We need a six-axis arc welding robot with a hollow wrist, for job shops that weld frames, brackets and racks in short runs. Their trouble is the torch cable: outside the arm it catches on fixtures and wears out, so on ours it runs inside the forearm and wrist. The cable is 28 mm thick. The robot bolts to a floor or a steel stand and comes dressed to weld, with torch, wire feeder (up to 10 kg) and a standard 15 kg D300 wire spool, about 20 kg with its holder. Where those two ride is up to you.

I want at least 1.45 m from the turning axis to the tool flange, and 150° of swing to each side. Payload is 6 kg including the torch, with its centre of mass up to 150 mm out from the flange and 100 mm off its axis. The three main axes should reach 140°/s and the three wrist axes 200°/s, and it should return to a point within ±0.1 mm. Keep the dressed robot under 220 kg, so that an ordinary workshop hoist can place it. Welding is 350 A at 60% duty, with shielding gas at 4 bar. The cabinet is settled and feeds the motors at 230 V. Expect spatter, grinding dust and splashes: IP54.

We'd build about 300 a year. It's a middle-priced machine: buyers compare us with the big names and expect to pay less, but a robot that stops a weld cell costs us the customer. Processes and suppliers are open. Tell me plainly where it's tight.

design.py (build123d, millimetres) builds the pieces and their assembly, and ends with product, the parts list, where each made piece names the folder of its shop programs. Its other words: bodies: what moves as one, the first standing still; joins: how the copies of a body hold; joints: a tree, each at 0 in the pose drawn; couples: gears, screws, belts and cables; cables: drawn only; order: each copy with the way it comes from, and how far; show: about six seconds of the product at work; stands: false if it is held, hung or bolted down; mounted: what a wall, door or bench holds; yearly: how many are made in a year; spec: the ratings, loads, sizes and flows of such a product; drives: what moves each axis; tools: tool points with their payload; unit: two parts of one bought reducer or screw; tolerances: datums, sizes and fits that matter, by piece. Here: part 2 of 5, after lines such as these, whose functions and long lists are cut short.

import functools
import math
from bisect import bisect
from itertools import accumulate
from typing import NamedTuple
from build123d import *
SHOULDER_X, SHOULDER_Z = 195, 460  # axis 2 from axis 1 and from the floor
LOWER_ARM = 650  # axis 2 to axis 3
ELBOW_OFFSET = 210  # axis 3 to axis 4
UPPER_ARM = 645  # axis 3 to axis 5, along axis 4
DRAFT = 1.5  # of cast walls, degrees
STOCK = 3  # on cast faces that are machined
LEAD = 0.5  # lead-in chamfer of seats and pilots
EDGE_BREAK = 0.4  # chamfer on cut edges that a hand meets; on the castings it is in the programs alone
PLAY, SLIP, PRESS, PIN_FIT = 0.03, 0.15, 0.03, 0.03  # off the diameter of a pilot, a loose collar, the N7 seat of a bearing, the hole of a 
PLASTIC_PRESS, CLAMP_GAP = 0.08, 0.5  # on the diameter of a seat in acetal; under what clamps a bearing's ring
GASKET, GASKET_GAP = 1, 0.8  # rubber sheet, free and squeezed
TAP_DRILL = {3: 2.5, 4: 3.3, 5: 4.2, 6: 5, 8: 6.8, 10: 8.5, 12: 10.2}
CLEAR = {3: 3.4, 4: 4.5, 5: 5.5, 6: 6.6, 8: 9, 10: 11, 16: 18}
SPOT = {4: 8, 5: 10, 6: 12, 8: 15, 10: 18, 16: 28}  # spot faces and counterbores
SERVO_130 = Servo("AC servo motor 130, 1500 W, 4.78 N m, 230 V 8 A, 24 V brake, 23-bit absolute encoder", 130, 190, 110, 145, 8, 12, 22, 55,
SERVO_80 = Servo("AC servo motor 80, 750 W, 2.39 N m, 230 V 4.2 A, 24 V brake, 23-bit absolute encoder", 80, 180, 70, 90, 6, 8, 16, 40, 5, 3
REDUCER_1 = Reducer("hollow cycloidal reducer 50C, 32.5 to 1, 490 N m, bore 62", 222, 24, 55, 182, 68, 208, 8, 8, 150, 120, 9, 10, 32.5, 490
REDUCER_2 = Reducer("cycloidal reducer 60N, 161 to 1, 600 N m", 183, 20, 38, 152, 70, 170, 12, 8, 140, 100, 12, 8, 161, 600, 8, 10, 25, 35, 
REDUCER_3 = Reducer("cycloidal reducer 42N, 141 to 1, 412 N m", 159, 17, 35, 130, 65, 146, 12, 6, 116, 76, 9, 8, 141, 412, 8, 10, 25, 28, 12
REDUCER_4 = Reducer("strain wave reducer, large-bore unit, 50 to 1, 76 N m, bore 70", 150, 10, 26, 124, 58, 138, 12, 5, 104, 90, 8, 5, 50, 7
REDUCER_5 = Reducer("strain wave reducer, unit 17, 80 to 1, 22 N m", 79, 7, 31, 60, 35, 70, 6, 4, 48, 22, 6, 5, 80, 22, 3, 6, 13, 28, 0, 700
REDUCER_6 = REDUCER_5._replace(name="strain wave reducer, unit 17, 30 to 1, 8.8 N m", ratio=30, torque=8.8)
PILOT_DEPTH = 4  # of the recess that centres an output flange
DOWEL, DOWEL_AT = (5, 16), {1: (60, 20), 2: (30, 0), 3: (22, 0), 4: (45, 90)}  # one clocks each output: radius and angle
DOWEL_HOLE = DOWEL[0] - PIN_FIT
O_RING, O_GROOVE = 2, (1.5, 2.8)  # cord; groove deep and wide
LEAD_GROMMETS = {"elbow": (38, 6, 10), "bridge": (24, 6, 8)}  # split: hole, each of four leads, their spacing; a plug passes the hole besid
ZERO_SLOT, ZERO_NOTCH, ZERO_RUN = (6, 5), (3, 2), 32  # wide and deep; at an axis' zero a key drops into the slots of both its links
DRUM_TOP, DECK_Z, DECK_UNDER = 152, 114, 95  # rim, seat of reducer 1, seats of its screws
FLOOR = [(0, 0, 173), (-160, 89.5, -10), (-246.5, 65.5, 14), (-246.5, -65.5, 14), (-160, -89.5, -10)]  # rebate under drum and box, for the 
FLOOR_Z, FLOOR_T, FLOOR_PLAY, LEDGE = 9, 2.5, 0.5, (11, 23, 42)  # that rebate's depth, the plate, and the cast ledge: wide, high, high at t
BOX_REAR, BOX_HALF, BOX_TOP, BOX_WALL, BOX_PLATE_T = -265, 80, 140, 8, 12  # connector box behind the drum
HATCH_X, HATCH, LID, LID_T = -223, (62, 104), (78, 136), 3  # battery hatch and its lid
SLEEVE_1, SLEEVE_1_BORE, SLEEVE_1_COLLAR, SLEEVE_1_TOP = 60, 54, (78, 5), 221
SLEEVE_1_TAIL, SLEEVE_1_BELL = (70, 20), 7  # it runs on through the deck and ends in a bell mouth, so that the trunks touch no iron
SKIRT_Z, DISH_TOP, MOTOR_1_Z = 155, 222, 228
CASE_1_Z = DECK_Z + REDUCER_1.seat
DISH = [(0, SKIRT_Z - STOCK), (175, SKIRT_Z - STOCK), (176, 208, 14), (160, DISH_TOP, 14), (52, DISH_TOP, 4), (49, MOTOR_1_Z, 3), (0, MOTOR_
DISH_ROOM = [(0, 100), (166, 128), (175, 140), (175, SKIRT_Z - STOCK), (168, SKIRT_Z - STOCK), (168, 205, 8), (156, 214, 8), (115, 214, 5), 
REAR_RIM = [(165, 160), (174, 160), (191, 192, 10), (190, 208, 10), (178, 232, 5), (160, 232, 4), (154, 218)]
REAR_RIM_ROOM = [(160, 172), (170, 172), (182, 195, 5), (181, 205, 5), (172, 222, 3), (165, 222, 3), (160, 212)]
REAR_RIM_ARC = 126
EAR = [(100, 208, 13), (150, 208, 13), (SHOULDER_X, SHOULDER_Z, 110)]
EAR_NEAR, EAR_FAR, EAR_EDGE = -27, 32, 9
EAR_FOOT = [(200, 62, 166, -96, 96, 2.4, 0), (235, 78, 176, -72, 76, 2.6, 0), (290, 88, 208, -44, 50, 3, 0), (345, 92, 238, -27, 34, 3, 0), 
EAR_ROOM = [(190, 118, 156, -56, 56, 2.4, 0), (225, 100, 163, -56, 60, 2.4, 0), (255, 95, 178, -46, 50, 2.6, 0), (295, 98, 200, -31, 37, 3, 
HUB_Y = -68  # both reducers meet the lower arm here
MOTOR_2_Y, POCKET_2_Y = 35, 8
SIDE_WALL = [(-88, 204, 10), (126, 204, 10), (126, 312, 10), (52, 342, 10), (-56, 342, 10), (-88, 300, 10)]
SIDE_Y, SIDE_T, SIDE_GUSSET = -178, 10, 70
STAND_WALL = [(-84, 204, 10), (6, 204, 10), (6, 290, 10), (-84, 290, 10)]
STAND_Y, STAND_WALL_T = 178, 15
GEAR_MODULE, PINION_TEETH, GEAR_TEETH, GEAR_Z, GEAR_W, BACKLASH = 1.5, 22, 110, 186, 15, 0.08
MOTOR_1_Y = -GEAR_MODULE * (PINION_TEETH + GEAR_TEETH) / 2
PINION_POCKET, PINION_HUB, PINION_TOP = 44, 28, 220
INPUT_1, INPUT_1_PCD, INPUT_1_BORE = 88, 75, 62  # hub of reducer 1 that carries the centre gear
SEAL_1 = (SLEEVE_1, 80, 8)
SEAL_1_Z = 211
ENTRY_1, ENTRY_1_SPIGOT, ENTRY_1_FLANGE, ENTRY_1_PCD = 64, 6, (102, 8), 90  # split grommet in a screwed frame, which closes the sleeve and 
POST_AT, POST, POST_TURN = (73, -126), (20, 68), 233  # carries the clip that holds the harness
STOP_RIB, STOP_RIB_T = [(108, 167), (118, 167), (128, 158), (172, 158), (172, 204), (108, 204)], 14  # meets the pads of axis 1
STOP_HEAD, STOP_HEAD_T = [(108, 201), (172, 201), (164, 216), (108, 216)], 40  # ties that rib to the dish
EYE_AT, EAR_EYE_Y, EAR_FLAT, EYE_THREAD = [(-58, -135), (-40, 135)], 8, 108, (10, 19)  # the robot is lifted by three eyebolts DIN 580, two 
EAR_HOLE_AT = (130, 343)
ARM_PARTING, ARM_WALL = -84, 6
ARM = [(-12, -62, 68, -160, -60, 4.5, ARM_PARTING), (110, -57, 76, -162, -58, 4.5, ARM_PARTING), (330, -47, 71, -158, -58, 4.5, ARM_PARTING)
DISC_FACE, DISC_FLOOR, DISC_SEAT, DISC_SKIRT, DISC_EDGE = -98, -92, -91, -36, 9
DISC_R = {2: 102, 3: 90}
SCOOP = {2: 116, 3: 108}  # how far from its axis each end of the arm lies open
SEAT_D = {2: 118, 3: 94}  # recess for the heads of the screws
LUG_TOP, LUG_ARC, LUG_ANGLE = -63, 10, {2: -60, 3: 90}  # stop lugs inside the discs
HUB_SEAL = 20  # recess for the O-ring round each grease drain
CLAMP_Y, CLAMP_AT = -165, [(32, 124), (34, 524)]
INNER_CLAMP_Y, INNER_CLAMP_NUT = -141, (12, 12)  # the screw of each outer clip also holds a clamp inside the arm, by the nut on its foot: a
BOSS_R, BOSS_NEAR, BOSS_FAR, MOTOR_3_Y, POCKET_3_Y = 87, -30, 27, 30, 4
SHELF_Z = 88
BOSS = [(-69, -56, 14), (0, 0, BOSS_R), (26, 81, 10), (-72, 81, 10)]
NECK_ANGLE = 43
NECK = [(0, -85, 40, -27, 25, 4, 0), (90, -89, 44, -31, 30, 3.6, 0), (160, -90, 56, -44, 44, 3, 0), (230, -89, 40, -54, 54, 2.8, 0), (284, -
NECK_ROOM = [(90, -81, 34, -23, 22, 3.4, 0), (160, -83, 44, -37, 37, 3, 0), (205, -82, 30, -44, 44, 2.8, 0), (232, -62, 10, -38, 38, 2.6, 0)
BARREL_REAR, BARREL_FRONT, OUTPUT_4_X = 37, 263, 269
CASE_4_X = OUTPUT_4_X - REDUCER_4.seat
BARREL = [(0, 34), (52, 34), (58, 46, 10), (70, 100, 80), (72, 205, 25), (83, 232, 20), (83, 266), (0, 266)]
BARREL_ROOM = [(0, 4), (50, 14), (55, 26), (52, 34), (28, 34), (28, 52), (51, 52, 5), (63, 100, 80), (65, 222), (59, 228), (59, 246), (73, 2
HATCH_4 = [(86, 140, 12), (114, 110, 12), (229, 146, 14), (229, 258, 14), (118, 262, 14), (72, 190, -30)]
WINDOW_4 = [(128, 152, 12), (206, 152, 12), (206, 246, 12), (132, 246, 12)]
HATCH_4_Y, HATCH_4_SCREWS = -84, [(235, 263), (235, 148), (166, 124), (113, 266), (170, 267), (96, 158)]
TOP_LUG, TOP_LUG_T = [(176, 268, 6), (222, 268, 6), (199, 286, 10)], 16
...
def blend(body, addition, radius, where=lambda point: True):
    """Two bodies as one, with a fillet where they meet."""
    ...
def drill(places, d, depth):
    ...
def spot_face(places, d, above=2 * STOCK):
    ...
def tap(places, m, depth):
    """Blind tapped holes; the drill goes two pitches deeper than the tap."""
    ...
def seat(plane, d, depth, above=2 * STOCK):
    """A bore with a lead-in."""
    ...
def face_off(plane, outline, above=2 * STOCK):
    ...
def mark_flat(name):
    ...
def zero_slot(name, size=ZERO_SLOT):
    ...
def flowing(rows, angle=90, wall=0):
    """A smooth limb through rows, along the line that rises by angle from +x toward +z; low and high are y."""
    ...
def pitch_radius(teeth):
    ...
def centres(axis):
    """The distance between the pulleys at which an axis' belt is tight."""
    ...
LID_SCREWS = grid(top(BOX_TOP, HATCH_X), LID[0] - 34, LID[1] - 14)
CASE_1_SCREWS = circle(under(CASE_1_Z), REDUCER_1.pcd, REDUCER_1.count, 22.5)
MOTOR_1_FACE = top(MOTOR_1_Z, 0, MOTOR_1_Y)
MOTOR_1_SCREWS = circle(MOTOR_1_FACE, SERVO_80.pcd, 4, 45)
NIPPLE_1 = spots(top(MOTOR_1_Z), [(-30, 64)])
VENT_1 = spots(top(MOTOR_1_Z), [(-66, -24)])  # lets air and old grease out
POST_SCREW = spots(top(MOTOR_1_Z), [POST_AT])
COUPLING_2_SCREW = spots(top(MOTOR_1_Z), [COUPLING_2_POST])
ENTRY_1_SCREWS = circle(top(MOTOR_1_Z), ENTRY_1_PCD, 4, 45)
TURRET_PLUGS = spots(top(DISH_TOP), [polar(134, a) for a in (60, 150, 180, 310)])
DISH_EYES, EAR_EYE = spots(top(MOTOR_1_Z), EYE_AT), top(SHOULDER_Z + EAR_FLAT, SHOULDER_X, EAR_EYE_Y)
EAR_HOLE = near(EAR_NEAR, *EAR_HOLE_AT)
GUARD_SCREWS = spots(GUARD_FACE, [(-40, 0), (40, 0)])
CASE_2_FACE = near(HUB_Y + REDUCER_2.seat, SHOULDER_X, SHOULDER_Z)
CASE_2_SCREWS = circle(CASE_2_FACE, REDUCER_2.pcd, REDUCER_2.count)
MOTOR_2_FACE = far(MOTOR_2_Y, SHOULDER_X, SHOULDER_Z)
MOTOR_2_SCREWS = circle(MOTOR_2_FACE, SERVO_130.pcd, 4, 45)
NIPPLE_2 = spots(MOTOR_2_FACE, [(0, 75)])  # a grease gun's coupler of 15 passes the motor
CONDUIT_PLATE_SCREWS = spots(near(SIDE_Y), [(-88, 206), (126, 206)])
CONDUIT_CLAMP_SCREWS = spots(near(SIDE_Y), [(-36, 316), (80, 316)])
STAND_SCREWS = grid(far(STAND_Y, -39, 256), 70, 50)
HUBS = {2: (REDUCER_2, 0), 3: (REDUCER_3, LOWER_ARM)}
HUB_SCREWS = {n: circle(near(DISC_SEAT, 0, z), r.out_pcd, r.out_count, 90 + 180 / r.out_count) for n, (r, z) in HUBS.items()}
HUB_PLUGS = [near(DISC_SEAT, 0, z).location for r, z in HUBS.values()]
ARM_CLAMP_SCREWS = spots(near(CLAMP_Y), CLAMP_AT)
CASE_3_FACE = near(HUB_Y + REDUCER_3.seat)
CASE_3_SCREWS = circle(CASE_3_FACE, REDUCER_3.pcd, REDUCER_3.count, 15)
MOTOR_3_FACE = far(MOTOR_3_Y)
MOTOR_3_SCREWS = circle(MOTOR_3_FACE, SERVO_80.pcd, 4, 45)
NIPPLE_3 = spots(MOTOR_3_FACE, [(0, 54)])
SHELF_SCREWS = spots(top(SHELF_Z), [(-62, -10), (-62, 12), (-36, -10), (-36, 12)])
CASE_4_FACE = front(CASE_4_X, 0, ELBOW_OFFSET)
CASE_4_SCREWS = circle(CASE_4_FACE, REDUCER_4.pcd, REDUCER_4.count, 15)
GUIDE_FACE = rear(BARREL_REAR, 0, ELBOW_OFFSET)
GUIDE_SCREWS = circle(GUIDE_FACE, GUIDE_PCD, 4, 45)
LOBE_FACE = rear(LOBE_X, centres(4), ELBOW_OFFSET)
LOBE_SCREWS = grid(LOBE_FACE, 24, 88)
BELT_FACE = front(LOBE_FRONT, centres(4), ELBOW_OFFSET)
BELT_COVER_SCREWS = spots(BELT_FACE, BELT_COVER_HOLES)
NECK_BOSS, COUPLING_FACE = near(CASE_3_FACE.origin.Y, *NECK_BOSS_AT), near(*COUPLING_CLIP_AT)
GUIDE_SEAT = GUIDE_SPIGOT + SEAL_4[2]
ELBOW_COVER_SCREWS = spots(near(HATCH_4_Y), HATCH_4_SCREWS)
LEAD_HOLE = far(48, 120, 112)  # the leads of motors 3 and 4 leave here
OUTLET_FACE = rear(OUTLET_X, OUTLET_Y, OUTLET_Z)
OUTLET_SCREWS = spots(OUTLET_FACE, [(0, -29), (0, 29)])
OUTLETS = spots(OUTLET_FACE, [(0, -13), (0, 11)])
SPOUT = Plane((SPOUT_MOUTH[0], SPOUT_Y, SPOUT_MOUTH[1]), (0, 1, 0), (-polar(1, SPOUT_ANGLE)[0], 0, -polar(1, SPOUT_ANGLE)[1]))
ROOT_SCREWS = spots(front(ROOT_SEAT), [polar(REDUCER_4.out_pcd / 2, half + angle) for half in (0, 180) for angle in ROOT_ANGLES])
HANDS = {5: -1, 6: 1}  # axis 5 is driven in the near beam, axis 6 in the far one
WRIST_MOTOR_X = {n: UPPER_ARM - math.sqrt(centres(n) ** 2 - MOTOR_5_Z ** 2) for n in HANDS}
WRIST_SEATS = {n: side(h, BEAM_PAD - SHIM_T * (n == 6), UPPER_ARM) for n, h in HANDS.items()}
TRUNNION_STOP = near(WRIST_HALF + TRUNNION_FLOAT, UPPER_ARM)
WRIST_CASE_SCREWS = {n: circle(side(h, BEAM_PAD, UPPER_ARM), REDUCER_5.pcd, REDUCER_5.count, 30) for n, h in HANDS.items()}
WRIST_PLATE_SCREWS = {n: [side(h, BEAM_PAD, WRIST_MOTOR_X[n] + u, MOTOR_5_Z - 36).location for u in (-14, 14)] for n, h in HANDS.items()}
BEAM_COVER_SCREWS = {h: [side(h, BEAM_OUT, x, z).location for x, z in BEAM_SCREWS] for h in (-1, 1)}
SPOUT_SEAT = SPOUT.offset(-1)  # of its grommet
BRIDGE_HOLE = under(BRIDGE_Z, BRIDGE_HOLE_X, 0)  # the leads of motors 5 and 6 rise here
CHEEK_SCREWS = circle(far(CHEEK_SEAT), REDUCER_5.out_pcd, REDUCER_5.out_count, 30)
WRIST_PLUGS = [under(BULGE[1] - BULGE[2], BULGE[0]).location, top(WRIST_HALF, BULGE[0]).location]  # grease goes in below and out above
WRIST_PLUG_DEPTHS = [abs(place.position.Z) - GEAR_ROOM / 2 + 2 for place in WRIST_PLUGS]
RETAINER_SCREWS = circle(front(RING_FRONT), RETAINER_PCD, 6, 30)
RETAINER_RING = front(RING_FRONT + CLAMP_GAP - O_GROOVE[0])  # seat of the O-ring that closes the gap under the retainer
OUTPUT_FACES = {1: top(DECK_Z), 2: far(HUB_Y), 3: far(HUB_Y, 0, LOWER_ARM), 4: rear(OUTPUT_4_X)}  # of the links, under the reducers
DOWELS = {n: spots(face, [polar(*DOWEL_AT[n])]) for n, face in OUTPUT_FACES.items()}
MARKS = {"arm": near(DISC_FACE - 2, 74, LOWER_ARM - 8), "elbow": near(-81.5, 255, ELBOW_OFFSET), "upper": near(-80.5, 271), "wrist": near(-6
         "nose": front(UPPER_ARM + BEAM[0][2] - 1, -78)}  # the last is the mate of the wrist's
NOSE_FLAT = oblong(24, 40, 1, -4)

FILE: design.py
@functools.cache
def turret_body():
    with BuildPart() as turret:
        ear = slab(EAR, near(0), -EAR_NEAR, -EAR_FAR, edge=EAR_EDGE)
        add(blend(blend(turned(DISH), flowing(EAR_FOOT), 8), ear, 8))
        add(turned(REAR_RIM, arc=REAR_RIM_ARC, start=180 - REAR_RIM_ARC / 2))
        add(boss(REDUCER_2.flange + 6, STOCK, CASE_2_FACE, -8))
        add(slab(oblong(SERVO_130.frame + 4, SERVO_130.frame + 4, 12), MOTOR_2_FACE.offset(-8), 8 + STOCK))
        add(boss(18, STOCK, Plane(NIPPLE_2[0]), -7))
        for wall, hand, y, thick in ((SIDE_WALL, -1, -SIDE_Y, SIDE_T), (STAND_WALL, 1, STAND_Y, STAND_WALL_T)):
            ends = (wall[0][0], wall[1][0])
            seen = flipped if hand > 0 else list
            add(slab(seen(wall), side(hand, y - thick), thick + STOCK))
            floor = oblong(ends[1] - ends[0] + 22, DISH_TOP - 193, 11, sum(ends) / 2, (DISH_TOP + 191) / 2)
            add(slab(seen(floor), side(hand, y - 75), 75 - thick + 2, inset=-1))
            for x in ends:  # gussets
                add(prism([(hand * (y - thick + 1), 215), (hand * (y - thick + 1), 290), (hand * (y - SIDE_GUSSET), 215)], front(x), -4, 4))
        add(slab(oblong(SERVO_80.frame + 6, SERVO_80.frame + 6, 10), MOTOR_1_FACE.offset(-10), 10 + STOCK))
        add([boss(20, STOCK, Plane(place), -10) for place in NIPPLE_1 + VENT_1 + POST_SCREW + COUPLING_2_SCREW] + [boss(18, STOCK, Plane(place), -20) for place in GUARD_SCREWS])
        add([boss(26, STOCK, Plane(place), -10) for place in DISH_EYES])
        add(boss(ENTRY_1_FLANGE[0] + 2, STOCK, top(MOTOR_1_Z), -10))
        add(boss(REDUCER_2.pilot - 8, POCKET_2_Y - STOCK - CASE_2_FACE.origin.Y, far(CASE_2_FACE.origin.Y, SHOULDER_X, SHOULDER_Z), -2 * STOCK), mode=CUT)
        add(boss(SERVO_130.spigot - 10, MOTOR_2_Y, near(MOTOR_2_Y, SHOULDER_X, SHOULDER_Z), -2 * STOCK), mode=CUT)
    return turret.part


@functools.cache
def turret_room():
    with BuildPart() as room:
        add(turned(DISH_ROOM))
        add(turned(REAR_RIM_ROOM, arc=REAR_RIM_ARC - 8, start=184 - REAR_RIM_ARC / 2))
        add(flowing(EAR_ROOM))
        add([prism(outline, near(0), -thick / 2, thick / 2) for outline, thick in ((STOP_RIB, STOP_RIB_T), (STOP_HEAD, STOP_HEAD_T))], mode=CUT)
        add(turned([(0, 174), (29, 174, 4), (30, 207, 4), (53, 207, 4), (54, 222), (0, 222)], top(0, 0, MOTOR_1_Y)), mode=CUT)  # metal round the pinion's pocket
        add(turned([(0, 150), (87.5, 150), (87.5, 204), (0, 204)]))
        add([boss(18, 22, Plane(place * Rot(180, 0, 0)), 8, 3) for place in GUARD_SCREWS], mode=CUT)
        add([boss(22, 27, Plane(place * Rot(180, 0, 0)), 8, 3) for place in DISH_EYES], mode=CUT)
        add(boss(14, 14, far(EAR_NEAR, *EAR_HOLE_AT), 2, 2), mode=CUT)
    return room.part


@functools.cache
def make_turret():
    with BuildPart() as turret:
        add(turret_body())
        add(turret_room(), mode=CUT)
        spot_face([under(SKIRT_Z)], 370)
        spot_face([under(CASE_1_Z)], 232)  # seat of reducer 1
        seat(under(CASE_1_Z), REDUCER_1.pilot, 20)
        tap(CASE_1_SCREWS, REDUCER_1.screw, 19)
        spot_face([under(SEAL_1_Z)], 100)
        seat(under(SEAL_1_Z), SEAL_1[1], SEAL_1[2])
        spot_face([top(MOTOR_1_Z)], ENTRY_1_FLANGE[0] + 6)  # entry grommet
        drill([under(SEAL_1_Z)], ENTRY_1, 20)
        tap(ENTRY_1_SCREWS, 5, 10)
        face_off(MOTOR_1_FACE, oblong(SERVO_80.frame + 14, SERVO_80.frame + 14, 9))  # motor 1
        seat(MOTOR_1_FACE, SERVO_80.spigot, 5)
        drill([MOTOR_1_FACE], PINION_POCKET, MOTOR_1_Z - GEAR_Z + 4)
        tap(MOTOR_1_SCREWS, SERVO_80.screw, 14)
        spot_face(NIPPLE_1 + VENT_1 + POST_SCREW + COUPLING_2_SCREW + GUARD_SCREWS, 24)
        drill(NIPPLE_1 + POST_SCREW, 6, 18)
        drill(VENT_1, 10, 18)
        tap(GUARD_SCREWS + COUPLING_2_SCREW, 6, 12)
        drill(raised(TURRET_PLUGS, 1), 8, 11)
        spot_face(DISH_EYES, 30)  # eyebolts
        face_off(EAR_EYE, oblong(80, 60, 0.1, 0, 30 - 2 * EAR_EYE_Y))
        tap(DISH_EYES + [EAR_EYE.location], *EYE_THREAD)
        tap([EAR_HOLE.location], 6, 7)
        for name in ("skirt", "ear"):
            zero_slot(name)
        spot_face([CASE_2_FACE], REDUCER_2.flange + 12)  # reducer 2
        seat(CASE_2_FACE, REDUCER_2.pilot, POCKET_2_Y - CASE_2_FACE.origin.Y)
        tap(CASE_2_SCREWS, REDUCER_2.screw, 18)
        spot_face([MOTOR_2_FACE], 190)  # motor 2
        seat(MOTOR_2_FACE, SERVO_130.spigot, MOTOR_2_Y - POCKET_2_Y + 1)
        tap(MOTOR_2_SCREWS, SERVO_130.screw, 16)
        tap(NIPPLE_2, 6, 10)
        drill(NIPPLE_2, TAP_DRILL[6], MOTOR_2_Y - POCKET_2_Y + 1)
        face_off(near(SIDE_Y, 20, 275), oblong(260, 190, 10))  # side walls
        drill(CONDUIT_CLAMP_SCREWS, 6, SIDE_T + 1)
        tap(CONDUIT_PLATE_SCREWS, 6, 12)
        face_off(far(STAND_Y, -39, 250), oblong(140, 140, 10))
        drill(STAND_SCREWS, 10, STAND_WALL_T + 1)
    return turret.part


def disc(n):
    """The lower arm's disc at axis n, as a solid drum."""
    r, face, skirt = DISC_R[n], ARM_PARTING - DISC_FACE, ARM_PARTING - DISC_SKIRT
    return turned([(0, skirt), (r - 1.2, skirt, 2), (r, 0), (r - 1, face + 3, DISC_EDGE), (r - 22, face + 3, 5), (r - 28, face, 5), (0, face)], near(ARM_PARTING, 0, HUBS[n][1]))


@functools.cache
def lower_arm_body():
    with BuildPart() as arm:
        add(flowing(ARM))
        for n, way in ((2, 1), (3, -1)):  # both ends slope down to the discs
            z = HUBS[n][1]
            slope = [(DISC_FACE + 4, -40), (DISC_FACE + 4, -4), (-128, SCOOP[n] * 0.62), (-170, SCOOP[n] * 1.1), (-170, -40)]
            with BuildSketch(Plane.YZ) as scoop:
                with BuildLine():
                    points = [(y, z + way * along) for y, along in slope]
                    ThreePointArc(*points[1:4])
                    Polyline(*points[3:], *points[:2])
                make_face()
            extrude(scoop.sketch, 100, both=True, mode=CUT)
        for n, (reducer, z) in HUBS.items():
            add(disc(n))
            floor, wall, hub = DISC_FLOOR - HUB_Y, DISC_R[n] - 7.5, reducer.output / 2 + 3
            hollow = [(0, PILOT_DEPTH + STOCK), (hub, PILOT_DEPTH + STOCK), (hub + 1, floor, 2), (wall, floor, 2), (wall + 1.2, 40), (0, 40)]
            add(turned(hollow, far(HUB_Y, 0, z)), mode=CUT)
            lug = [(hub - 2, HUB_Y - LUG_TOP), (wall + 3, HUB_Y - LUG_TOP), (wall + 3, 1 - floor), (hub - 2, 1 - floor)]
            add(turned(lug, near(HUB_Y, 0, z), LUG_ARC, LUG_ANGLE[n] - LUG_ARC / 2))
        add([boss(18, STOCK, Plane(place), -22) for place in ARM_CLAMP_SCREWS])
    return arm.part


@functools.cache
def lower_arm_room():
    with BuildPart() as room:
        add(flowing(ARM, wall=ARM_WALL))
        add([disc(n) for n in HUBS], mode=CUT)
        for z, way in ((0, 1), (LOWER_ARM, -1)):
            add(prism([(-40, z - way * 40), (-40, z - way * 6), (-170, z + way * 8), (-170, z - way * 40)], Plane.YZ, -100, 100), mode=CUT)
        add([boss(18, INNER_CLAMP_Y - CLAMP_Y, far(CLAMP_Y, x, z), edge=2) for x, z in CLAMP_AT], mode=CUT)
    return room.part


@functools.cache
def make_lower_arm():
    with BuildPart() as arm:
        add(lower_arm_body())
        add(lower_arm_room(), mode=CUT)
        for n, (reducer, z) in HUBS.items():
            spot_face([far(HUB_Y + PILOT_DEPTH, 0, z)], reducer.output + 8)
            seat(far(HUB_Y + PILOT_DEPTH, 0, z), reducer.output, PILOT_DEPTH)
            spot_face([near(DISC_SEAT, 0, z)], SEAT_D[n], 45)
            drill(HUB_SCREWS[n], CLEAR[reducer.out_screw], HUB_Y - DISC_SEAT + 1)
            drill([OUTPUT_FACES[n]], HUB_SEAL, O_GROOVE[0])
            drill(DOWELS[n], DOWEL_HOLE, DOWEL[1] / 2 + 1)
            zero_slot(n)
        mark_flat("arm")
        drill(HUB_PLUGS, 10, HUB_Y - DISC_SEAT + 1)  # grease drains
        spot_face(ARM_CLAMP_SCREWS, 24)
        drill(ARM_CLAMP_SCREWS, CLEAR[6], INNER_CLAMP_Y - CLAMP_Y + 1)
    return arm.part


def neck(rows):
    return flowing([(u, -v1, -v0, *rest) for u, v0, v1, *rest in rows], NECK_ANGLE)

@functools.cache
def elbow_body():
    axis_4 = front(0, 0, ELBOW_OFFSET)
    with BuildPart() as lobe:  # belt housing
        extrude(plate([(0, 0, LOBE_R + 4), (centres(4), 0, LOBE_R)], front(LOBE_X - 10, 0, ELBOW_OFFSET)), LOBE_END - LOBE_X + 20, dir=(1, 0, 0))
        add(prism([(LOBE_X - 6, 0), (LOBE_END + 4, 0), (LOBE_END, 180), (LOBE_X - 2, 180)], top(ELBOW_OFFSET), -70, 70), mode=Mode.INTERSECT)
    with BuildPart() as elbow:
        barrel = blend(turned(BARREL, axis_4), slab(TOP_LUG, near(0), TOP_LUG_T / 2, -TOP_LUG_T / 2, edge=3), 3)
        add(blend(neck(NECK).split(front(BARREL_FRONT - 4), Keep.BOTTOM), barrel, 3))
        add(slab(BOSS, near(0), -BOSS_NEAR, -BOSS_FAR, edge=4))
        add(boss(REDUCER_3.flange + 2, STOCK, CASE_3_FACE, -8))
        add(boss(126, STOCK, MOTOR_3_FACE, -8))
        add(slab(HATCH_4, near(0), STOCK - HATCH_4_Y, -20, inset=-2.3))
        add(lobe.part)
        add(boss(LEAD_GROMMETS["elbow"][0] + 8, STOCK, LEAD_HOLE, -20))
        add([boss(14, 0, NECK_BOSS, -12, 2), boss(16, 0, near(*BARREL_BOSS_AT), -6, 2)])
        add(boss(REDUCER_3.pilot - 8, POCKET_3_Y - STOCK - CASE_3_FACE.origin.Y, far(CASE_3_FACE.origin.Y), -2 * STOCK), mode=CUT)
        add(boss(SERVO_80.spigot - 10, MOTOR_3_Y, near(MOTOR_3_Y), -2 * STOCK), mode=CUT)
    return elbow.part


@functools.cache
def elbow_room():
    with BuildPart() as room:
        add(turned(BARREL_ROOM, front(0, 0, ELBOW_OFFSET)))
        add(neck(NECK_ROOM))
        add(slab(WINDOW_4, near(-20), 95, inset=-2))
        lobe = [(0, 0, 57), (centres(4), 0, 38)]
        add(slab(lobe, front(LOBE_X + 10, 0, ELBOW_OFFSET), LOBE_END - LOBE_X - 17, edge=4))
        add(slab(oblong(32, 16, 7, -8), COUPLING_FACE, 2, -9), mode=CUT)  # lug for the coupling's clip
    return room.part


@functools.cache
def make_elbow_housing():
    with BuildPart() as elbow:
        add(elbow_body())
        add(elbow_room(), mode=CUT)
        spot_face([CASE_3_FACE], REDUCER_3.flange + 8)  # reducer 3
        seat(CASE_3_FACE, REDUCER_3.pilot, POCKET_3_Y - CASE_3_FACE.origin.Y)
        tap(CASE_3_SCREWS, REDUCER_3.screw, 16)
        face_off(near(HATCH_4_Y, 160, 190), oblong(200, 210, 10))  # side cover
        tap(ELBOW_COVER_SCREWS, 4, 10)
        spot_face([MOTOR_3_FACE], 132)  # motor 3
        seat(MOTOR_3_FACE, SERVO_80.spigot, MOTOR_3_Y - POCKET_3_Y + 1)
        tap(MOTOR_3_SCREWS, SERVO_80.screw, 14)
        drill(NIPPLE_3, 6, MOTOR_3_Y - POCKET_3_Y + 1)
        spot_face([LEAD_HOLE], LEAD_GROMMETS["elbow"][0] + 12)
        drill([LEAD_HOLE], LEAD_GROMMETS["elbow"][0], 28)
        spot_face([COUPLING_FACE], 20)
        drill([COUPLING_FACE], 6, 10)
        drill([NECK_BOSS], 5, 6)
        zero_slot("neck")
        face_off(top(SHELF_Z, -42), oblong(100, 90, 9))  # feeder shelf
        tap(SHELF_SCREWS, 6, 14)
        mark_flat("elbow")
        spot_face([front(BARREL_FRONT, 0, ELBOW_OFFSET)], 180)  # reducer 4
        drill([front(BARREL_FRONT, 0, ELBOW_OFFSET)], REDUCER_4.flange + 2, BARREL_FRONT - CASE_4_X)
        seat(CASE_4_FACE, REDUCER_4.pilot, 22)
        tap(CASE_4_SCREWS, REDUCER_4.screw, 12)
        spot_face([GUIDE_FACE], 120)  # cable guide
        seat(GUIDE_FACE, GUIDE, GUIDE_SEAT)
        drill([GUIDE_FACE], GUIDE_TUBE + 6, GUIDE_SEAT + 5)
        tap(GUIDE_SCREWS, 4, 10)
        face_off(LOBE_FACE.shift_origin(LOBE_FACE.origin + Vector(0, 16, 0)), oblong(108, 140, 9))  # motor 4
        drill([LOBE_FACE], LOBE_HOLE, 11)
        tap(LOBE_SCREWS, 5, 13)
        face_off(BELT_FACE, oblong(100, 140, 0.1, 21))  # port of belt 4
        extrude(plate(BELT_PORT, BELT_FACE), 8, dir=(-1, 0, 0), mode=CUT)
        tap(BELT_COVER_SCREWS, 4, 9)
    return elbow.part


def spout(r, start, low):
    """The elbow cover's conduit inlet: an arch of radius r, round at its upper end, from start along it, and down to y = low."""
    high = low - SPOUT_Y
    lean = high * math.tan(math.radians(2 * DRAFT))
    with BuildPart() as arch:
        with BuildSketch(SPOUT.offset(-SPOUT_LENGTH)) as half:
            with BuildLine():
                CenterArc((0, 0), r, 90, 90)
                Polyline((-r, 0), (high, 0), (high, r + lean), (0, r))
            make_face()
        revolve(half.sketch, Axis(SPOUT.offset(-SPOUT_LENGTH).origin, (0, 1, 0)))
        with BuildSketch(SPOUT.offset(-SPOUT_LENGTH)) as whole:
            with BuildLine():
                CenterArc((0, 0), r, 90, 180)
                Polyline((0, -r), (high, -r - lean), (high, r + lean), (0, r))
            make_face()
        extrude(whole.sketch, SPOUT_LENGTH - start + 1)
        split(bisect_by=Plane(SPOUT.offset(-start).location * Rot(0, -DRAFT, 0)), keep=Keep.BOTTOM)
    return arch.part


@functools.cache
def elbow_cover_body():
    face = HATCH_4_Y - GASKET_GAP
    with BuildPart() as cover:
        panel = Solid.make_loft([rim(PANEL_4_FOOT, near(face - COVER_FLANGE + 1)), rim(PANEL_4, near(PANEL_4_Y))], ruled=True)
        add(blend(slab(HATCH_4, near(face + 2), COVER_FLANGE + 2, edge=2), panel.fillet(5, panel.edges().group_by(Axis.Y)[0]), 3))
        add(spout(SPOUT_R, 0, face + 2))
        add(slab(oblong(54, OUTLET_PLATE[1] + 4, 5, OUTLET_X + 25, OUTLET_Z), near(face + 2), face + 2 - PANEL_4_Y - 1, edge=2))
    return cover.part


@functools.cache
def elbow_cover_room():
    face = HATCH_4_Y - GASKET_GAP
    levels = [(PANEL_4_FOOT, face + 3, COVER_WALL), (PANEL_4_FOOT, face - COVER_FLANGE + 2, COVER_WALL + 1), (PANEL_4, PANEL_4_Y + COVER_WALL, COVER_WALL)]
    with BuildPart() as room:
        add(Solid.make_loft([rim(outline, near(y), inset) for outline, y, inset in levels], ruled=True))
        add(spout(SPOUT_R - COVER_WALL, SPOUT_WALL, face + 3))
        add(slab(oblong(44, 42, 4, OUTLET_X + 32, OUTLET_Z), near(face + 3), face + 3 - PANEL_4_Y - COVER_WALL - 0.5))
        add(boss(SPOUT_BOSS, 2 * STOCK, far(face, *SPOUT_BOSS_AT), SPOUT_Y - SPOUT_R - face), mode=CUT)
    return room.part


@functools.cache
def make_elbow_cover():
    with BuildPart() as cover:
        add(elbow_cover_body())
        add(elbow_cover_room(), mode=CUT)
        face_off(far(HATCH_4_Y - GASKET_GAP, 160, 190), oblong(240, 240, 10))
        seats = raised(ELBOW_COVER_SCREWS, GASKET_GAP + COVER_FLANGE - 1)
        spot_face(seats, SPOT[4], 48)
        drill(seats, CLEAR[4], COVER_FLANGE)
        spot_face([SPOUT_SEAT], GLAND_COLLAR[0] + 3)
        drill([SPOUT_SEAT], GLAND_THREAD[0], SPOUT_WALL + 3)
        face_off(OUTLET_FACE, oblong(50, OUTLET_PLATE[1] + 8, 4))
        tap(OUTLET_SCREWS, 4, 10)
        drill(OUTLETS, 10, 14)
    return cover.part


@functools.cache
def upper_arm_body():
    taper = (BEAM_OUT + 2) * math.tan(math.radians(DRAFT))
    with BuildPart() as root:
        add(turned(ROOT, front(0)))
        (x0, z0), (x1, z1) = CHIN
        for hand in (-1, 1):
            chin = [Wire.make_polygon([(x - rise, hand * y, z + rise) for x, z in ((x0 - 12, z0 - 14), (x1 + 12, z1 + 14), (x1 + 30, z0 - 14))]) for y, rise in ((0, 0), (90, 2))]
            add(Solid.make_loft(chin, ruled=True), mode=CUT)
    with BuildPart() as arm:
        add(slab(BEAM, near(0), BEAM_OUT + 2, -BEAM_OUT - 2, inset=-taper))
        add(root.part)
        for n, hand in HANDS.items():
            seen = flipped if hand > 0 else list
            with BuildPart(mode=Mode.PRIVATE) as tray:
                add(slab(seen(BEAM), side(hand, BEAM_OUT + STOCK), 0, BEAM_FLOOR - BEAM_OUT - STOCK, inset=BEAM_WALL - 0.5))
                add([boss(13, 2 * STOCK, Plane(place), BEAM_FLOOR - BEAM_OUT - 1) for place in BEAM_COVER_SCREWS[hand]], mode=CUT)
                add(boss(REDUCER_5.flange - 1, 2, side(hand, BEAM_PAD, UPPER_ARM), -4), mode=CUT)
                add(slab(oblong(50, 22, 5), side(hand, BEAM_FLOOR - 1, WRIST_MOTOR_X[n], MOTOR_5_Z - 33), 5), mode=CUT)
            add(tray.part, mode=CUT)
            add(slab(seen(MOTOR_ROOM), side(hand, BEAM_PAD + STOCK), 0, -BEAM_PAD - STOCK, inset=-1.6, draft=1), mode=CUT)
    return arm.part


@functools.cache
def upper_arm_room():
    with BuildPart() as room:  # the gap between the beams, under the bridge
        add(turned(ROOT_ROOM, front(0)))
        add(prism([(ROOT_SEAT + 2 * STOCK, BRIDGE_Z + 4), (300, BRIDGE_Z), (340, BRIDGE_Z), (340, 90), (ROOT_SEAT + 2 * STOCK, 90)], near(0), -90, 90), mode=CUT)
        gap = [(338, -92, 8), (716, -72, 8), (716, 76, 8), (BRIDGE_END + 22, 118, 8), (BRIDGE_END - 16, BRIDGE_Z + 16, -16), (338, BRIDGE_Z - 8, 8)]
        add(slab(gap, near(0), BEAM_IN, -BEAM_IN, inset=-0.5, draft=1.2))
        add(boss(TRUNNION_BOSS, 2, TRUNNION_STOP, -6), mode=CUT)
    return room.part


@functools.cache
def make_upper_arm():
    with BuildPart() as arm:
        add(upper_arm_body())
        add(upper_arm_room(), mode=CUT)
        spot_face([rear(ROOT_X)], 180)  # seat of reducer 4
        seat(rear(ROOT_X), REDUCER_4.output, PILOT_DEPTH)
        seat(rear(OUTPUT_4_X), SLEEVE_4_COLLAR[0], SLEEVE_4_COLLAR[1], LEAD)
        drill([rear(OUTPUT_4_X)], ROOT_BORE, 20)
        spot_face([front(ROOT_SEAT)], ROOT_SPOT, 4)
        drill(ROOT_SCREWS, CLEAR[REDUCER_4.out_screw], ROOT_SEAT - OUTPUT_4_X + 1)
        for n, hand in HANDS.items():
            face_off(side(hand, BEAM_OUT, 490, 25), oblong(460, 200, 10))
            tap(BEAM_COVER_SCREWS[hand], 4, 10)
            spot_face([WRIST_SEATS[n]], REDUCER_5.flange + 2, 20)
            seat(WRIST_SEATS[n], REDUCER_5.pilot, BEAM_PAD - WRIST_HALF)
            drill(WRIST_CASE_SCREWS[n], REDUCER_5.screw, BEAM_PAD - BEAM_IN + 1)
            face_off(side(hand, BEAM_PAD, WRIST_MOTOR_X[n], MOTOR_5_Z - 33), oblong(54, 26, 5.5), 4)
            drill(WRIST_PLATE_SCREWS[n], 4, BEAM_PAD - BEAM_IN + 1)
        spot_face([TRUNNION_STOP], TRUNNION_BOSS + 6)
        drill(DOWELS[4], DOWEL_HOLE, DOWEL[1] / 2 + 1)
        drill([BRIDGE_HOLE.offset(3)], LEAD_GROMMETS["bridge"][0], 14)
        mark_flat("upper")
        face_off(MARKS["nose"], NOSE_FLAT)
    return arm.part


@functools.cache
def beam_cover_body(hand):
    seen = flipped if hand > 0 else list
    face = side(hand, BEAM_OUT + GASKET_GAP)
    with BuildPart() as hollow:
        add(slab(seen(BEAM), face.offset(-STOCK), BEAM_COVER + STOCK - 4, inset=4, edge=5, draft=5))
        add([boss(NOTCH + 6, 2 * STOCK, Plane(place * Rot(180, 0, 0)), -BEAM_COVER) for place in BEAM_COVER_SCREWS[hand]], mode=CUT)
    with BuildPart() as cover:
        add(slab(seen(BEAM), face.offset(-2), BEAM_COVER + 2, edge=9, draft=5))
        add(hollow.part, mode=CUT)
    return cover.part


def beam_notches(hand):
    """The seats of a cover's screws; x points to the cover's edge."""
    return [place * Pos(0, 0, GASKET_GAP + NOTCH_FLOOR) * Rot(0, 0, -hand * angle) for place, angle in zip(BEAM_COVER_SCREWS[hand], NOTCH_ANGLES)]


def beam_cover(hand):
    with BuildPart() as cover:
        add(beam_cover_body(hand))
        face_off(side(-hand, -BEAM_OUT - GASKET_GAP, 490, 25), oblong(460, 200, 10))
        with BuildSketch(*beam_notches(hand)):
            with Locations((NOTCH / 2, 0)):
                SlotCenterToCenter(NOTCH, NOTCH)
        extrude(amount=BEAM_COVER, mode=CUT)
        drill(beam_notches(hand), CLEAR[4], NOTCH_FLOOR + 1)
    return cover.part


def make_near_beam_cover():
    return beam_cover(-1)


def make_far_beam_cover():
    return beam_cover(1)


@functools.cache
def wrist_body():
    with BuildPart() as wrist:
        body = blend(turned(RING, front(0)), Pos(BULGE[0], 0, BULGE[1]) * Rot(0, 0, 180) * Solid.make_sphere(BULGE[2]), 4)
        for hand, inner in ((-1, -CHEEK_NEAR), (1, CHEEK_FAR)):
            body = blend(body, turned([(0, inner), (CHEEK_R, inner, 4), (CHEEK_R - 0.8, WRIST_HALF + 2), (0, WRIST_HALF + 2)], side(hand, 0)), 3)
        add(body)
    return wrist.part


def wrist_room():
    r, end = GEAR_ROOM / 2 - STOCK, RING_FRONT + STOCK
    return turned([(0, 8), (22, 8), (22, GEAR_ROOM_X + STOCK), (r, GEAR_ROOM_X + STOCK, 3), (r, end), (62, end), (66, end + 10), (60, end + 20), (0, end + 34)], front(0))


@functools.cache
def make_wrist_housing():
    with BuildPart() as wrist:
        add(wrist_body())
        add(wrist_room(), mode=CUT)
        spot_face([front(RING_FRONT)], 140)  # axis 6
        seat(RETAINER_RING, FLANGE_BEARING[1], RETAINER_RING.origin.X - BEARING_6_X)
        drill([front(RING_FRONT)], GEAR_ROOM, RING_FRONT - GEAR_ROOM_X)
        spot_face([RETAINER_RING], FLANGE_BEARING[1] + 2 * O_GROOVE[1])
        drill([front(GEAR_ROOM_X)], WRIST_BORE, 5)
        tap(RETAINER_SCREWS, 4, 11)
        for hand in (-1, 1):
            spot_face([side(hand, WRIST_HALF)], 2 * CHEEK_R + 8)
        drill([near(-WRIST_HALF)], REDUCER_5.pilot + 4, WRIST_HALF - OUTPUT_5_Y - 2)  # output of reducer 5
        seat(near(-OUTPUT_5_Y - 2), REDUCER_5.output, 2, LEAD)
        seat(far(WRIST_HALF), TRUNNION_BEARING[1] - PRESS, TRUNNION_BEARING[2])  # bearing and bevel pinion
        drill([far(WRIST_HALF - TRUNNION_BEARING[2])], TRUNNION_BEARING[1] - 7, 1)
        drill([far(WRIST_HALF)], PINION_ROOM, WRIST_HALF - CHEEK_WALL)
        drill([far(CHEEK_WALL)], CHEEK_CAP, CHEEK_WALL - CHEEK_SEAT)
        drill(CHEEK_SCREWS, CLEAR[REDUCER_5.out_screw], OUTPUT_5_Y + CHEEK_SEAT + 1)
        tap(WRIST_PLUGS, 6, 10)
        for place, depth in zip(WRIST_PLUGS, WRIST_PLUG_DEPTHS):
            drill([place], TAP_DRILL[6], depth)
        mark_flat("wrist")
    return wrist.part


# ---- gears, pulleys and turned pieces; each lies along its own z
def involute(module, pitch_radius, radius, thin):
    """Half a tooth's angle at that radius, for a pressure angle of 20 degrees."""
    base = pitch_radius * math.cos(math.radians(20))
    roll = lambda r: math.sqrt(max(r / base, 1) ** 2 - 1) - math.acos(min(base / r, 1))
    return (math.pi * module / 2 - thin) / (2 * pitch_radius) + roll(pitch_radius) - roll(radius)


def spur(teeth):
    """The face of a spur gear, with a tooth on +x."""
    r, edges = GEAR_MODULE * teeth / 2, []
    radii = (r - 1.25 * GEAR_MODULE, r, r + GEAR_MODULE)
    for k in range(teeth):
        flank = lambda hand, tooth: [polar(at, 360 * tooth / teeth + hand * math.degrees(involute(GEAR_MODULE, r, at, BACKLASH))) for at in radii]
        rising, falling = flank(-1, k), flank(1, k)[::-1]
        edges += [Edge.make_three_point_arc(*rising), Edge.make_line(rising[2], falling[0]), Edge.make_three_point_arc(*falling), Edge.make_line(falling[2], flank(-1, k + 1)[0])]
    return Face(Wire(edges))


CENTRE_GEAR_SCREWS = circle(top(GEAR_W), INPUT_1_PCD, 6)
PINION_W = GEAR_W + 3
PINION_L = PINION_TOP - GEAR_Z + 1
PINION_SCREW = [front(PINION_HUB / 2, 0, (PINION_W + PINION_L) / 2).location]
KEY_TOP = {16: 10.3, 22: 13.8}  # DIN 6885: from the axis to the floor of the hub's keyway


def make_centre_gear():
    with BuildPart() as gear:
        extrude(spur(GEAR_TEETH), GEAR_W, dir=(0, 0, 1))
        seat(under(0), INPUT_1, 2, LEAD)
        drill([top(GEAR_W)], INPUT_1_BORE + 2, GEAR_W)
        drill(CENTRE_GEAR_SCREWS, CLEAR[5], GEAR_W)
    return gear.part


def make_pinion():
    with BuildPart() as pinion:
        extrude(spur(PINION_TEETH), PINION_W, dir=(0, 0, 1))
        Cylinder(PINION_HUB / 2, PINION_L, align=UP)
        seat(top(PINION_L), SERVO_80.shaft, PINION_L, LEAD)
        Box(KEY_TOP[SERVO_80.shaft], SERVO_80.key, PINION_L, align=(Align.MIN, Align.CENTER, Align.MIN), mode=CUT)
        drill(PINION_SCREW, 4, PINION_HUB / 2 - SERVO_80.shaft / 2)
    return pinion.part


class Bevel:
    """A straight bevel gear with its apex at the origin. Its teeth are drawn on the back cone, by their height h above the pitch circle."""

    def __init__(self, teeth, mate):
        self.teeth, self.r, self.z = teeth, BEVEL_MODULE * teeth / 2, BEVEL_MODULE * mate / 2
        self.cone = math.hypot(self.r, self.z)
        self.toe = 1 - BEVEL_W / self.cone
        self.spur = self.r * self.cone / self.z

    def at(self, h, size=1):
        """Radius and height of a point on the back cone, or on a smaller one."""
        return (self.r + h * self.z / self.cone) * size, (self.z - h * self.r / self.cone) * size

    def gap(self, h):
        """Half the width of the gap between two teeth."""
        r = self.spur + h
        return r * math.sin(math.pi * BEVEL_MODULE / (2 * self.spur) - involute(BEVEL_MODULE, self.spur, r, BEVEL_PLAY)) + BEVEL_RELIEF * (h / BEVEL_MODULE) ** 2

    def outline(self, size=1):
        """One gap on the back cone, or on a smaller one, with h along x: two flanks and a round root."""
        left, right = ([(h * BEVEL_MODULE * size, hand * self.gap(h * BEVEL_MODULE) * size) for h in (-1, -0.5, 0, 0.6, 1.2)] for hand in (1, -1))
        flanks = [Edge.make_three_point_arc(*flank[k:k + 3]) for flank in (left, right[::-1]) for k in (0, 2)]
        return Wire([*flanks[:2], Edge.make_line(left[-1], right[-1]), *flanks[2:], Edge.make_three_point_arc(right[0], (-1.28 * BEVEL_MODULE * size, 0), left[0])])

    def cutter(self):
        """That gap, on +x."""
        cones = [(size, Plane((self.r * size, 0, self.z * size), (self.z, 0, -self.r), (self.r, 0, self.z))) for size in (self.toe - 0.03, 1.08)]
        return Solid.make_loft([plane * self.outline(size) for size, plane in cones], ruled=True)

    def crown(self):
        """The blank's profile over the teeth, from the toe to the heel."""
        return [self.at(-1.6 * BEVEL_MODULE, self.toe), self.at(BEVEL_MODULE, self.toe), self.at(BEVEL_MODULE), self.at(-1.6 * BEVEL_MODULE)]


BEVEL_PINION, BEVEL_GEAR = Bevel(*BEVEL_TEETH), Bevel(*BEVEL_TEETH[::-1])
BEVEL_SEAT, BEVEL_RECESS, BEVEL_HUB, GEAR_6_FLOOR = 40, 32, 52, 56
GEAR_6_BACK = BEARING_6_X - SHIM_T
BEVEL_BACK, BEVEL_HEEL = OUTPUT_5_Y + 2, BEVEL_PINION.at((BEVEL_HUB / 2 - BEVEL_PINION.r) * BEVEL_PINION.cone / BEVEL_PINION.z)
BEVEL_PINION_SCREWS = circle(under(BEVEL_SEAT), REDUCER_6.out_pcd, REDUCER_6.out_count, 30)
BEVEL_GEAR_SCREWS = circle(top(GEAR_6_FLOOR), GEAR_6_PCD, 6, 30)


def bevel(wheel, profile):
    with BuildPart() as gear:
        add(turned(profile))
        with PolarLocations(0, wheel.teeth):
            add(wheel.cutter(), mode=CUT)
    return gear.part


def make_bevel_pinion():
    crown, back, heel = BEVEL_PINION.crown(), BEVEL_BACK, BEVEL_HEEL
    with BuildPart() as pinion:
        add(bevel(BEVEL_PINION, [(0, BEVEL_SEAT), (BEVEL_RECESS / 2, BEVEL_SEAT), (BEVEL_RECESS / 2, crown[0][1]), *crown[:3], heel, (BEVEL_HUB / 2, back), (0, back)]))
        seat(top(back), REDUCER_6.output, 2, LEAD)
        drill(BEVEL_PINION_SCREWS, CLEAR[REDUCER_6.out_screw], back - BEVEL_SEAT)
    return pinion.part


def make_bevel_gear():
    crown, bore = BEVEL_GEAR.crown(), FLANGE_BORE / 2
    with BuildPart() as gear:
        add(bevel(BEVEL_GEAR, [(bore, crown[0][1]), *crown, (crown[3][0], GEAR_6_BACK), (bore, GEAR_6_BACK)]))
        seat(under(crown[0][1]), BUSH_SEAL[1], BUSH_SEAL_X - crown[0][1], LEAD)
        seat(top(GEAR_6_BACK), FLANGE_BEARING[0], GEAR_6_BACK - GEAR_6_FLOOR, LEAD)
        tap(BEVEL_GEAR_SCREWS, 4, 10)
    return gear.part


def toothed(teeth):
    """The face of an HTD 5M pulley, with a groove on +x."""
    r, half, edges = pitch_radius(teeth) - BELT_LAND, GROOVE / 2, []
    mouth, centre = math.sqrt(r * r - half * half), r - GROOVE_DEPTH + half
    for k in range(teeth):
        point = lambda u, v, turn=0: Vector(u, v).rotate(Axis.Z, 360 * (k + turn) / teeth)
        edges += [Edge.make_line(point(mouth, -half), point(centre, -half)), Edge.make_three_point_arc(point(centre, -half), point(centre - half, 0), point(centre, half)),
                  Edge.make_line(point(centre, half), point(mouth, half)), Edge.make_three_point_arc(point(mouth, half), point(r, 0, 0.5), point(mouth, -half, 1))]
    return Face(Wire(edges))


ROLL_PULLEY_L = PULLEY_W + 3
ROLL_PULLEY_SCREWS = circle(top(ROLL_PULLEY_L), INPUT_4_PCD, 6)
WRIST_PULLEY_SCREWS, WRIST_PULLEY_BORE = circle(top(PULLEY_W), INPUT_5_PCD, 4), 10


def make_roll_pulley():
    with BuildPart() as pulley:
        extrude(toothed(BELTS[4][0]), ROLL_PULLEY_L, dir=(0, 0, 1))
        seat(under(0), INPUT_4, 2, LEAD)
        drill([top(ROLL_PULLEY_L)], REDUCER_4.bore, ROLL_PULLEY_L)
        drill(ROLL_PULLEY_SCREWS, CLEAR[4], ROLL_PULLEY_L)
    return pulley.part


def make_wrist_pulley():
    with BuildPart() as pulley:
        extrude(toothed(BELTS[5][0]), PULLEY_W, dir=(0, 0, 1))
        seat(under(0), WRIST_PULLEY_BORE, PULLEY_W, LEAD)
        drill(WRIST_PULLEY_SCREWS, CLEAR[3], PULLEY_W)
    return pulley.part


def base_sleeve():
    """A tube on a collar, with a step for an O-ring at the collar's rim, and a bell mouth below."""
    r, b, c, t = (SLEEVE_1 - PLAY) / 2, SLEEVE_1_BORE / 2, (SLEEVE_1_COLLAR[0] - SLIP) / 2, SLEEVE_1_COLLAR[1]
    length, step, tail, mouth = SLEEVE_1_TOP - DECK_Z + t, SLEEVE_1_COLLAR[0] / 2 - O_GROOVE[1], SLEEVE_1_TAIL[0] / 2, -SLEEVE_1_TAIL[1]
    return [(b, mouth, SLEEVE_1_BELL), (tail - LEAD, mouth), (tail, mouth + LEAD), (tail, 0), (c - LEAD, 0), (c, LEAD), (c, t - O_GROOVE[0]), (step, t - O_GROOVE[0]), (step, t), (r, t),
            (r, length - 2), (r - 0.7, length), (b + 1, length), (b, length - 1)]


def roll_sleeve():
    """Its collar is pressed into the upper arm, and its lip grips the guide tube."""
    r, b, c, t, lip = SLEEVE_4 / 2, SLEEVE_4_BORE / 2, (SLEEVE_4_COLLAR[0] + PLASTIC_PRESS) / 2, SLEEVE_4_COLLAR[1], (GUIDE_TUBE_STEP - PLASTIC_PRESS) / 2
    length = OUTPUT_4_X - SLEEVE_4_END + t
    return [(lip + LEAD, 0), (c - LEAD, 0), (c, LEAD), (c, t), (r, t), (r, length - 0.3), (r - 0.3, length), (b + 0.7, length), (b, length - 2), (b, SLEEVE_4_LIP), (lip, SLEEVE_4_LIP), (lip, LEAD)]


def guide_tube():
    """It runs from the cable guide to just beyond the root's screw seat, and is eased at both mouths."""
    r, b, step, shoulder = GUIDE_TUBE / 2, GUIDE_BORE / 2, GUIDE_TUBE_STEP / 2, OUTPUT_4_X + SLEEVE_4_COLLAR[1] - SLEEVE_4_LIP
    start, end, waist = BARREL_REAR + 1, ROOT_SEAT + 2, GUIDE_WAIST / 2
    return [(b + 1, start), (r - 0.7, start), (r, start + 1.5), (r, GUIDE_WAIST_X - 4), (waist, GUIDE_WAIST_X), (waist, shoulder), (step, shoulder), (step, end - 1), (step - 0.2, end),
            (b + 0.4, end), (b, end - 1.5), (b, start + 1)]

def wrist_bush(stock=0):
    """Pressed into the wall of the gear room; the seal runs on its ground land."""
    b, fit, collar, land = FLANGE_BORE / 2, (WRIST_BORE + BUSH_PRESS) / 2, BUSH_COLLAR[0] / 2, BUSH_SEAL[0] / 2 + stock
    shoulder, end = GEAR_ROOM_X + BUSH_COLLAR[1], BUSH_SEAL_X - 1
    return [(b + 1, BUSH_X), (fit - 0.3, BUSH_X), (fit, BUSH_X + 0.3), (fit, GEAR_ROOM_X), (collar, GEAR_ROOM_X), (collar, shoulder), (land, shoulder), (land, end - 1.5), (land - 0.7, end),
            (b + LEAD, end), (b, end - LEAD), (b, BUSH_X + 1.5)]


GUIDE_L = GUIDE_FLANGE[1] + GUIDE_SPIGOT
GUIDE_PROFILE = [(GUIDE_BORE / 2 + 4, 0), (GUIDE_FLANGE[0] / 2 - 1, 0), (GUIDE_FLANGE[0] / 2, 1), (GUIDE_FLANGE[0] / 2, GUIDE_FLANGE[1]), (GUIDE / 2 - 0.05, GUIDE_FLANGE[1]),
                 (GUIDE / 2 - 0.05, GUIDE_L - LEAD), (GUIDE / 2 - LEAD, GUIDE_L), (GUIDE_TUBE / 2 + 1, GUIDE_L), (GUIDE_TUBE / 2 + 1, GUIDE_FLANGE[1]), (GUIDE_BORE / 2, GUIDE_FLANGE[1]), (GUIDE_BORE / 2, 4)]
GUIDE_HOLES = circle(under(0), GUIDE_PCD, 4, 45)
WRIST_LEAD = LEAD_GROMMETS["bridge"][1]
LEAD_R = (GUIDE_WAIST + SLEEVE_4_BORE) / 4
LEAD_NOTCH = [(0, 0, WRIST_LEAD / 2 + 0.2), (-6, 0, WRIST_LEAD / 2 + 0.2)]
LEAD_NOTCHES = [radial(under(0), LEAD_R, angle) for angle in LEAD_ANGLES]  # in the roll sleeve's lip; the leads are laid in before the tube goes in


def make_wrist_bush():
    with BuildPart() as bush:
        add(turned(wrist_bush()))
    return bush.part


def spacer(size, m):
    with BuildPart() as tube:
        Cylinder(size[0] / 2, size[1], align=UP)
        drill([top(size[1])], CLEAR[m], size[1])
    return tube.part


def make_stand_spacer():
    return spacer(STAND_SPACER, 10)


def make_harness_post():
    return spacer(POST, 6)


def make_base_sleeve():
    with BuildPart() as tube:
        add(turned(base_sleeve()))
    return tube.part


def make_roll_sleeve():
    with BuildPart() as tube:
        add(turned(roll_sleeve()))
        for notch in LEAD_NOTCHES:
            face_off(notch.offset(-SLEEVE_4_LIP), LEAD_NOTCH, SLEEVE_4_LIP)
    return tube.part


def make_guide_tube():
    with BuildPart() as tube:
        add(turned(guide_tube()))
    return tube.part


def make_cable_guide():
    with BuildPart() as guide:
        add(turned(GUIDE_PROFILE))
        drill(GUIDE_HOLES, CLEAR[4], GUIDE_FLANGE[1])
    return guide.part


FLANGE_SHOULDER, FLANGE_L = FLANGE_X - BEARING_6_X - FLANGE_BEARING[2], FLANGE_X - GEAR_6_FLOOR - CLAMP_GAP - (SHIM_SHEET - SHIM_T)  # clear of the gear with the thinnest shim
FLANGE_PROFILE = [(FLANGE_BORE / 2 + LEAD, 0), (FLANGE_D / 2 - LEAD, 0), (FLANGE_D / 2, LEAD), (FLANGE_D / 2, FLANGE_T), (SEAL_6[0] / 2, FLANGE_T), (SEAL_6[0] / 2, FLANGE_SHOULDER - 2),
                  (SEAL_6[0] / 2 - 1, FLANGE_SHOULDER), (FLANGE_BEARING[0] / 2, FLANGE_SHOULDER), (FLANGE_BEARING[0] / 2, FLANGE_X - BEARING_6_X - 1),
                  (FLANGE_BEARING[0] / 2 - PLAY, FLANGE_X - BEARING_6_X), (FLANGE_BEARING[0] / 2 - PLAY, FLANGE_L - LEAD), (FLANGE_BEARING[0] / 2 - LEAD, FLANGE_L),
                  (FLANGE_BORE / 2 + LEAD, FLANGE_L), (FLANGE_BORE / 2, FLANGE_L - LEAD), (FLANGE_BORE / 2, LEAD)]
FLANGE_SINK = 6.5
FLANGE_GEAR_SCREWS = circle(under(FLANGE_SINK), GEAR_6_PCD, 6, 30)
FLANGE_TOOL_SCREWS, FLANGE_DOWEL = circle(under(0), FLANGE_PCD, 6), spots(under(0), [polar(FLANGE_PCD / 2, 30)])  # tool face: 50 H7, six M5 on 86, one pin of 5
RETAINER_T, RETAINER_SINK = RETAINER_FRONT - RING_FRONT - CLAMP_GAP, 4.5  # its spigot bears on the split outer ring alone
RETAINER_L = RETAINER_FRONT - BEARING_6_X - FLANGE_BEARING[2]
RETAINER_PROFILE = [(SEAL_6[1] / 2 + LEAD, 0), (WRIST_HALF - 1, 0), (WRIST_HALF, 1), (WRIST_HALF, RETAINER_T - EDGE_BREAK), (WRIST_HALF - EDGE_BREAK, RETAINER_T),
                    ((FLANGE_BEARING[1] - SLIP) / 2, RETAINER_T), ((FLANGE_BEARING[1] - SLIP) / 2, RETAINER_L - LEAD),
                    (FLANGE_BEARING[1] / 2 - LEAD, RETAINER_L), (GEAR_ROOM / 2, RETAINER_L), (GEAR_ROOM / 2, SEAL_6[2]), (SEAL_6[1] / 2, SEAL_6[2]), (SEAL_6[1] / 2, LEAD)]
RETAINER_HOLES = circle(under(RETAINER_SINK), RETAINER_PCD, 6, 30)
ADAPTER_BORE, ADAPTER_SINK = 44, 8
ADAPTER_PROFILE = [(SENSOR_SPIGOT[0] / 2 + LEAD, 0), (FLANGE_D / 2 - LEAD, 0), (FLANGE_D / 2, LEAD), (FLANGE_D / 2, ADAPTER_T), ((FLANGE_BORE - PLAY) / 2, ADAPTER_T), ((FLANGE_BORE - PLAY) / 2, ADAPTER_T + 2.5),
                   (FLANGE_BORE / 2 - LEAD, ADAPTER_T + 3), (ADAPTER_BORE / 2, ADAPTER_T + 3), (ADAPTER_BORE / 2, SENSOR_SPIGOT[1]), (SENSOR_SPIGOT[0] / 2, SENSOR_SPIGOT[1]), (SENSOR_SPIGOT[0] / 2, LEAD)]
ADAPTER_HOLES, SENSOR_SCREWS = circle(under(ADAPTER_SINK), FLANGE_PCD, 6), circle(under(0), SENSOR_PCD, 4, 15)
SENSOR_DOWEL = spots(under(0), [polar(SENSOR_PCD / 2, SENSOR_PIN_ANGLE)])


def make_tool_flange():
    with BuildPart() as flange:
        add(turned(FLANGE_PROFILE))
        spot_face(FLANGE_GEAR_SCREWS, SPOT[4], FLANGE_SINK)
        drill(FLANGE_GEAR_SCREWS, CLEAR[4], FLANGE_L)
        drill(FLANGE_TOOL_SCREWS, 5, FLANGE_T)
        drill(FLANGE_DOWEL, FLANGE_PIN - PIN_FIT, FLANGE_T)
        zero_slot("flange", (ZERO_NOTCH[0], FLANGE_T))
    return flange.part


def make_bearing_retainer():
    with BuildPart() as retainer:
        add(turned(RETAINER_PROFILE))
        spot_face(RETAINER_HOLES, SPOT[4], RETAINER_SINK)
        drill(RETAINER_HOLES, CLEAR[4], RETAINER_T)
        zero_slot("retainer", ZERO_NOTCH)
    return retainer.part


def make_torch_adapter():
    with BuildPart() as adapter:
        add(turned(ADAPTER_PROFILE))
        spot_face(ADAPTER_HOLES, SPOT[5], ADAPTER_SINK)
        drill(ADAPTER_HOLES, CLEAR[5], ADAPTER_T)
        drill(SENSOR_SCREWS, 5, ADAPTER_T)
        drill(FLANGE_DOWEL, FLANGE_PIN + PIN_FIT, ADAPTER_T)
        drill(SENSOR_DOWEL, DOWEL_HOLE, ADAPTER_T)
    return adapter.part


# ---- sheet pieces; the flat ones lie on z = 0
def flat_piece(outline, thick, holes=(), slots=()):
    """holes: (diameter, points); slots: (width, points), along x."""
    with BuildPart() as piece:
        with BuildSketch():
            add(plate(outline))
            for d, points in holes:
                with Locations(*points):
                    Circle(d / 2, mode=CUT)
            for d, points in slots:
                with Locations(*points):
                    SlotCenterToCenter(SLOT, d, mode=CUT)
        extrude(amount=thick)
    return piece.part


def seen_on(plane, places):
    return [tuple(plane.to_local_coords(place.position))[:2] for place in places]


LID_FACE = top(BOX_TOP, HATCH_X)
FLOOR_OUTLINE, FLOOR_SEAL_W = [(u, v, r - FLOOR_PLAY) for u, v, r in FLOOR], LEDGE[0] + 1
STANDOFF_AT = seen_on(Plane.XY, grid(top(0, 0, BOARD_Y), *BOARD_HOLES))
BATTERY_AT = [(u * BATTERY_HOLES / 2, BATTERY_Y) for u in (-1, 1)]
BATTERY_TAPS = spots(under(0), [(u, 0) for u, _ in BATTERY_AT])  # in the holder's rib, between the cells
SOCKET_SCREW_AT = [point for u, v in SOCKET_AT for point in seen_on(Plane.XY, grid(top(0, u, v), SOCKET_HOLES[0], SOCKET_HOLES[0]))]
PLATE_4_SLOTS, PLATE_5_SLOTS = seen_on(LOBE_FACE, LOBE_SCREWS), [(-14, -36), (14, -36)]
SPOOL_AT = [(SPOOL_X + u * SPOOL_BOLTS, SPOOL_Z) for u in (-1, 1)]


def motor_holes(servo):
    return [polar(servo.pcd / 2, 45 + 90 * k) for k in range(4)]


def make_battery_lid():
    return flat_piece(oblong(*LID, 6), LID_T, [(CLEAR[5], seen_on(LID_FACE, LID_SCREWS)), (STANDOFF[0], STANDOFF_AT), (CLEAR[3], BATTERY_AT)])
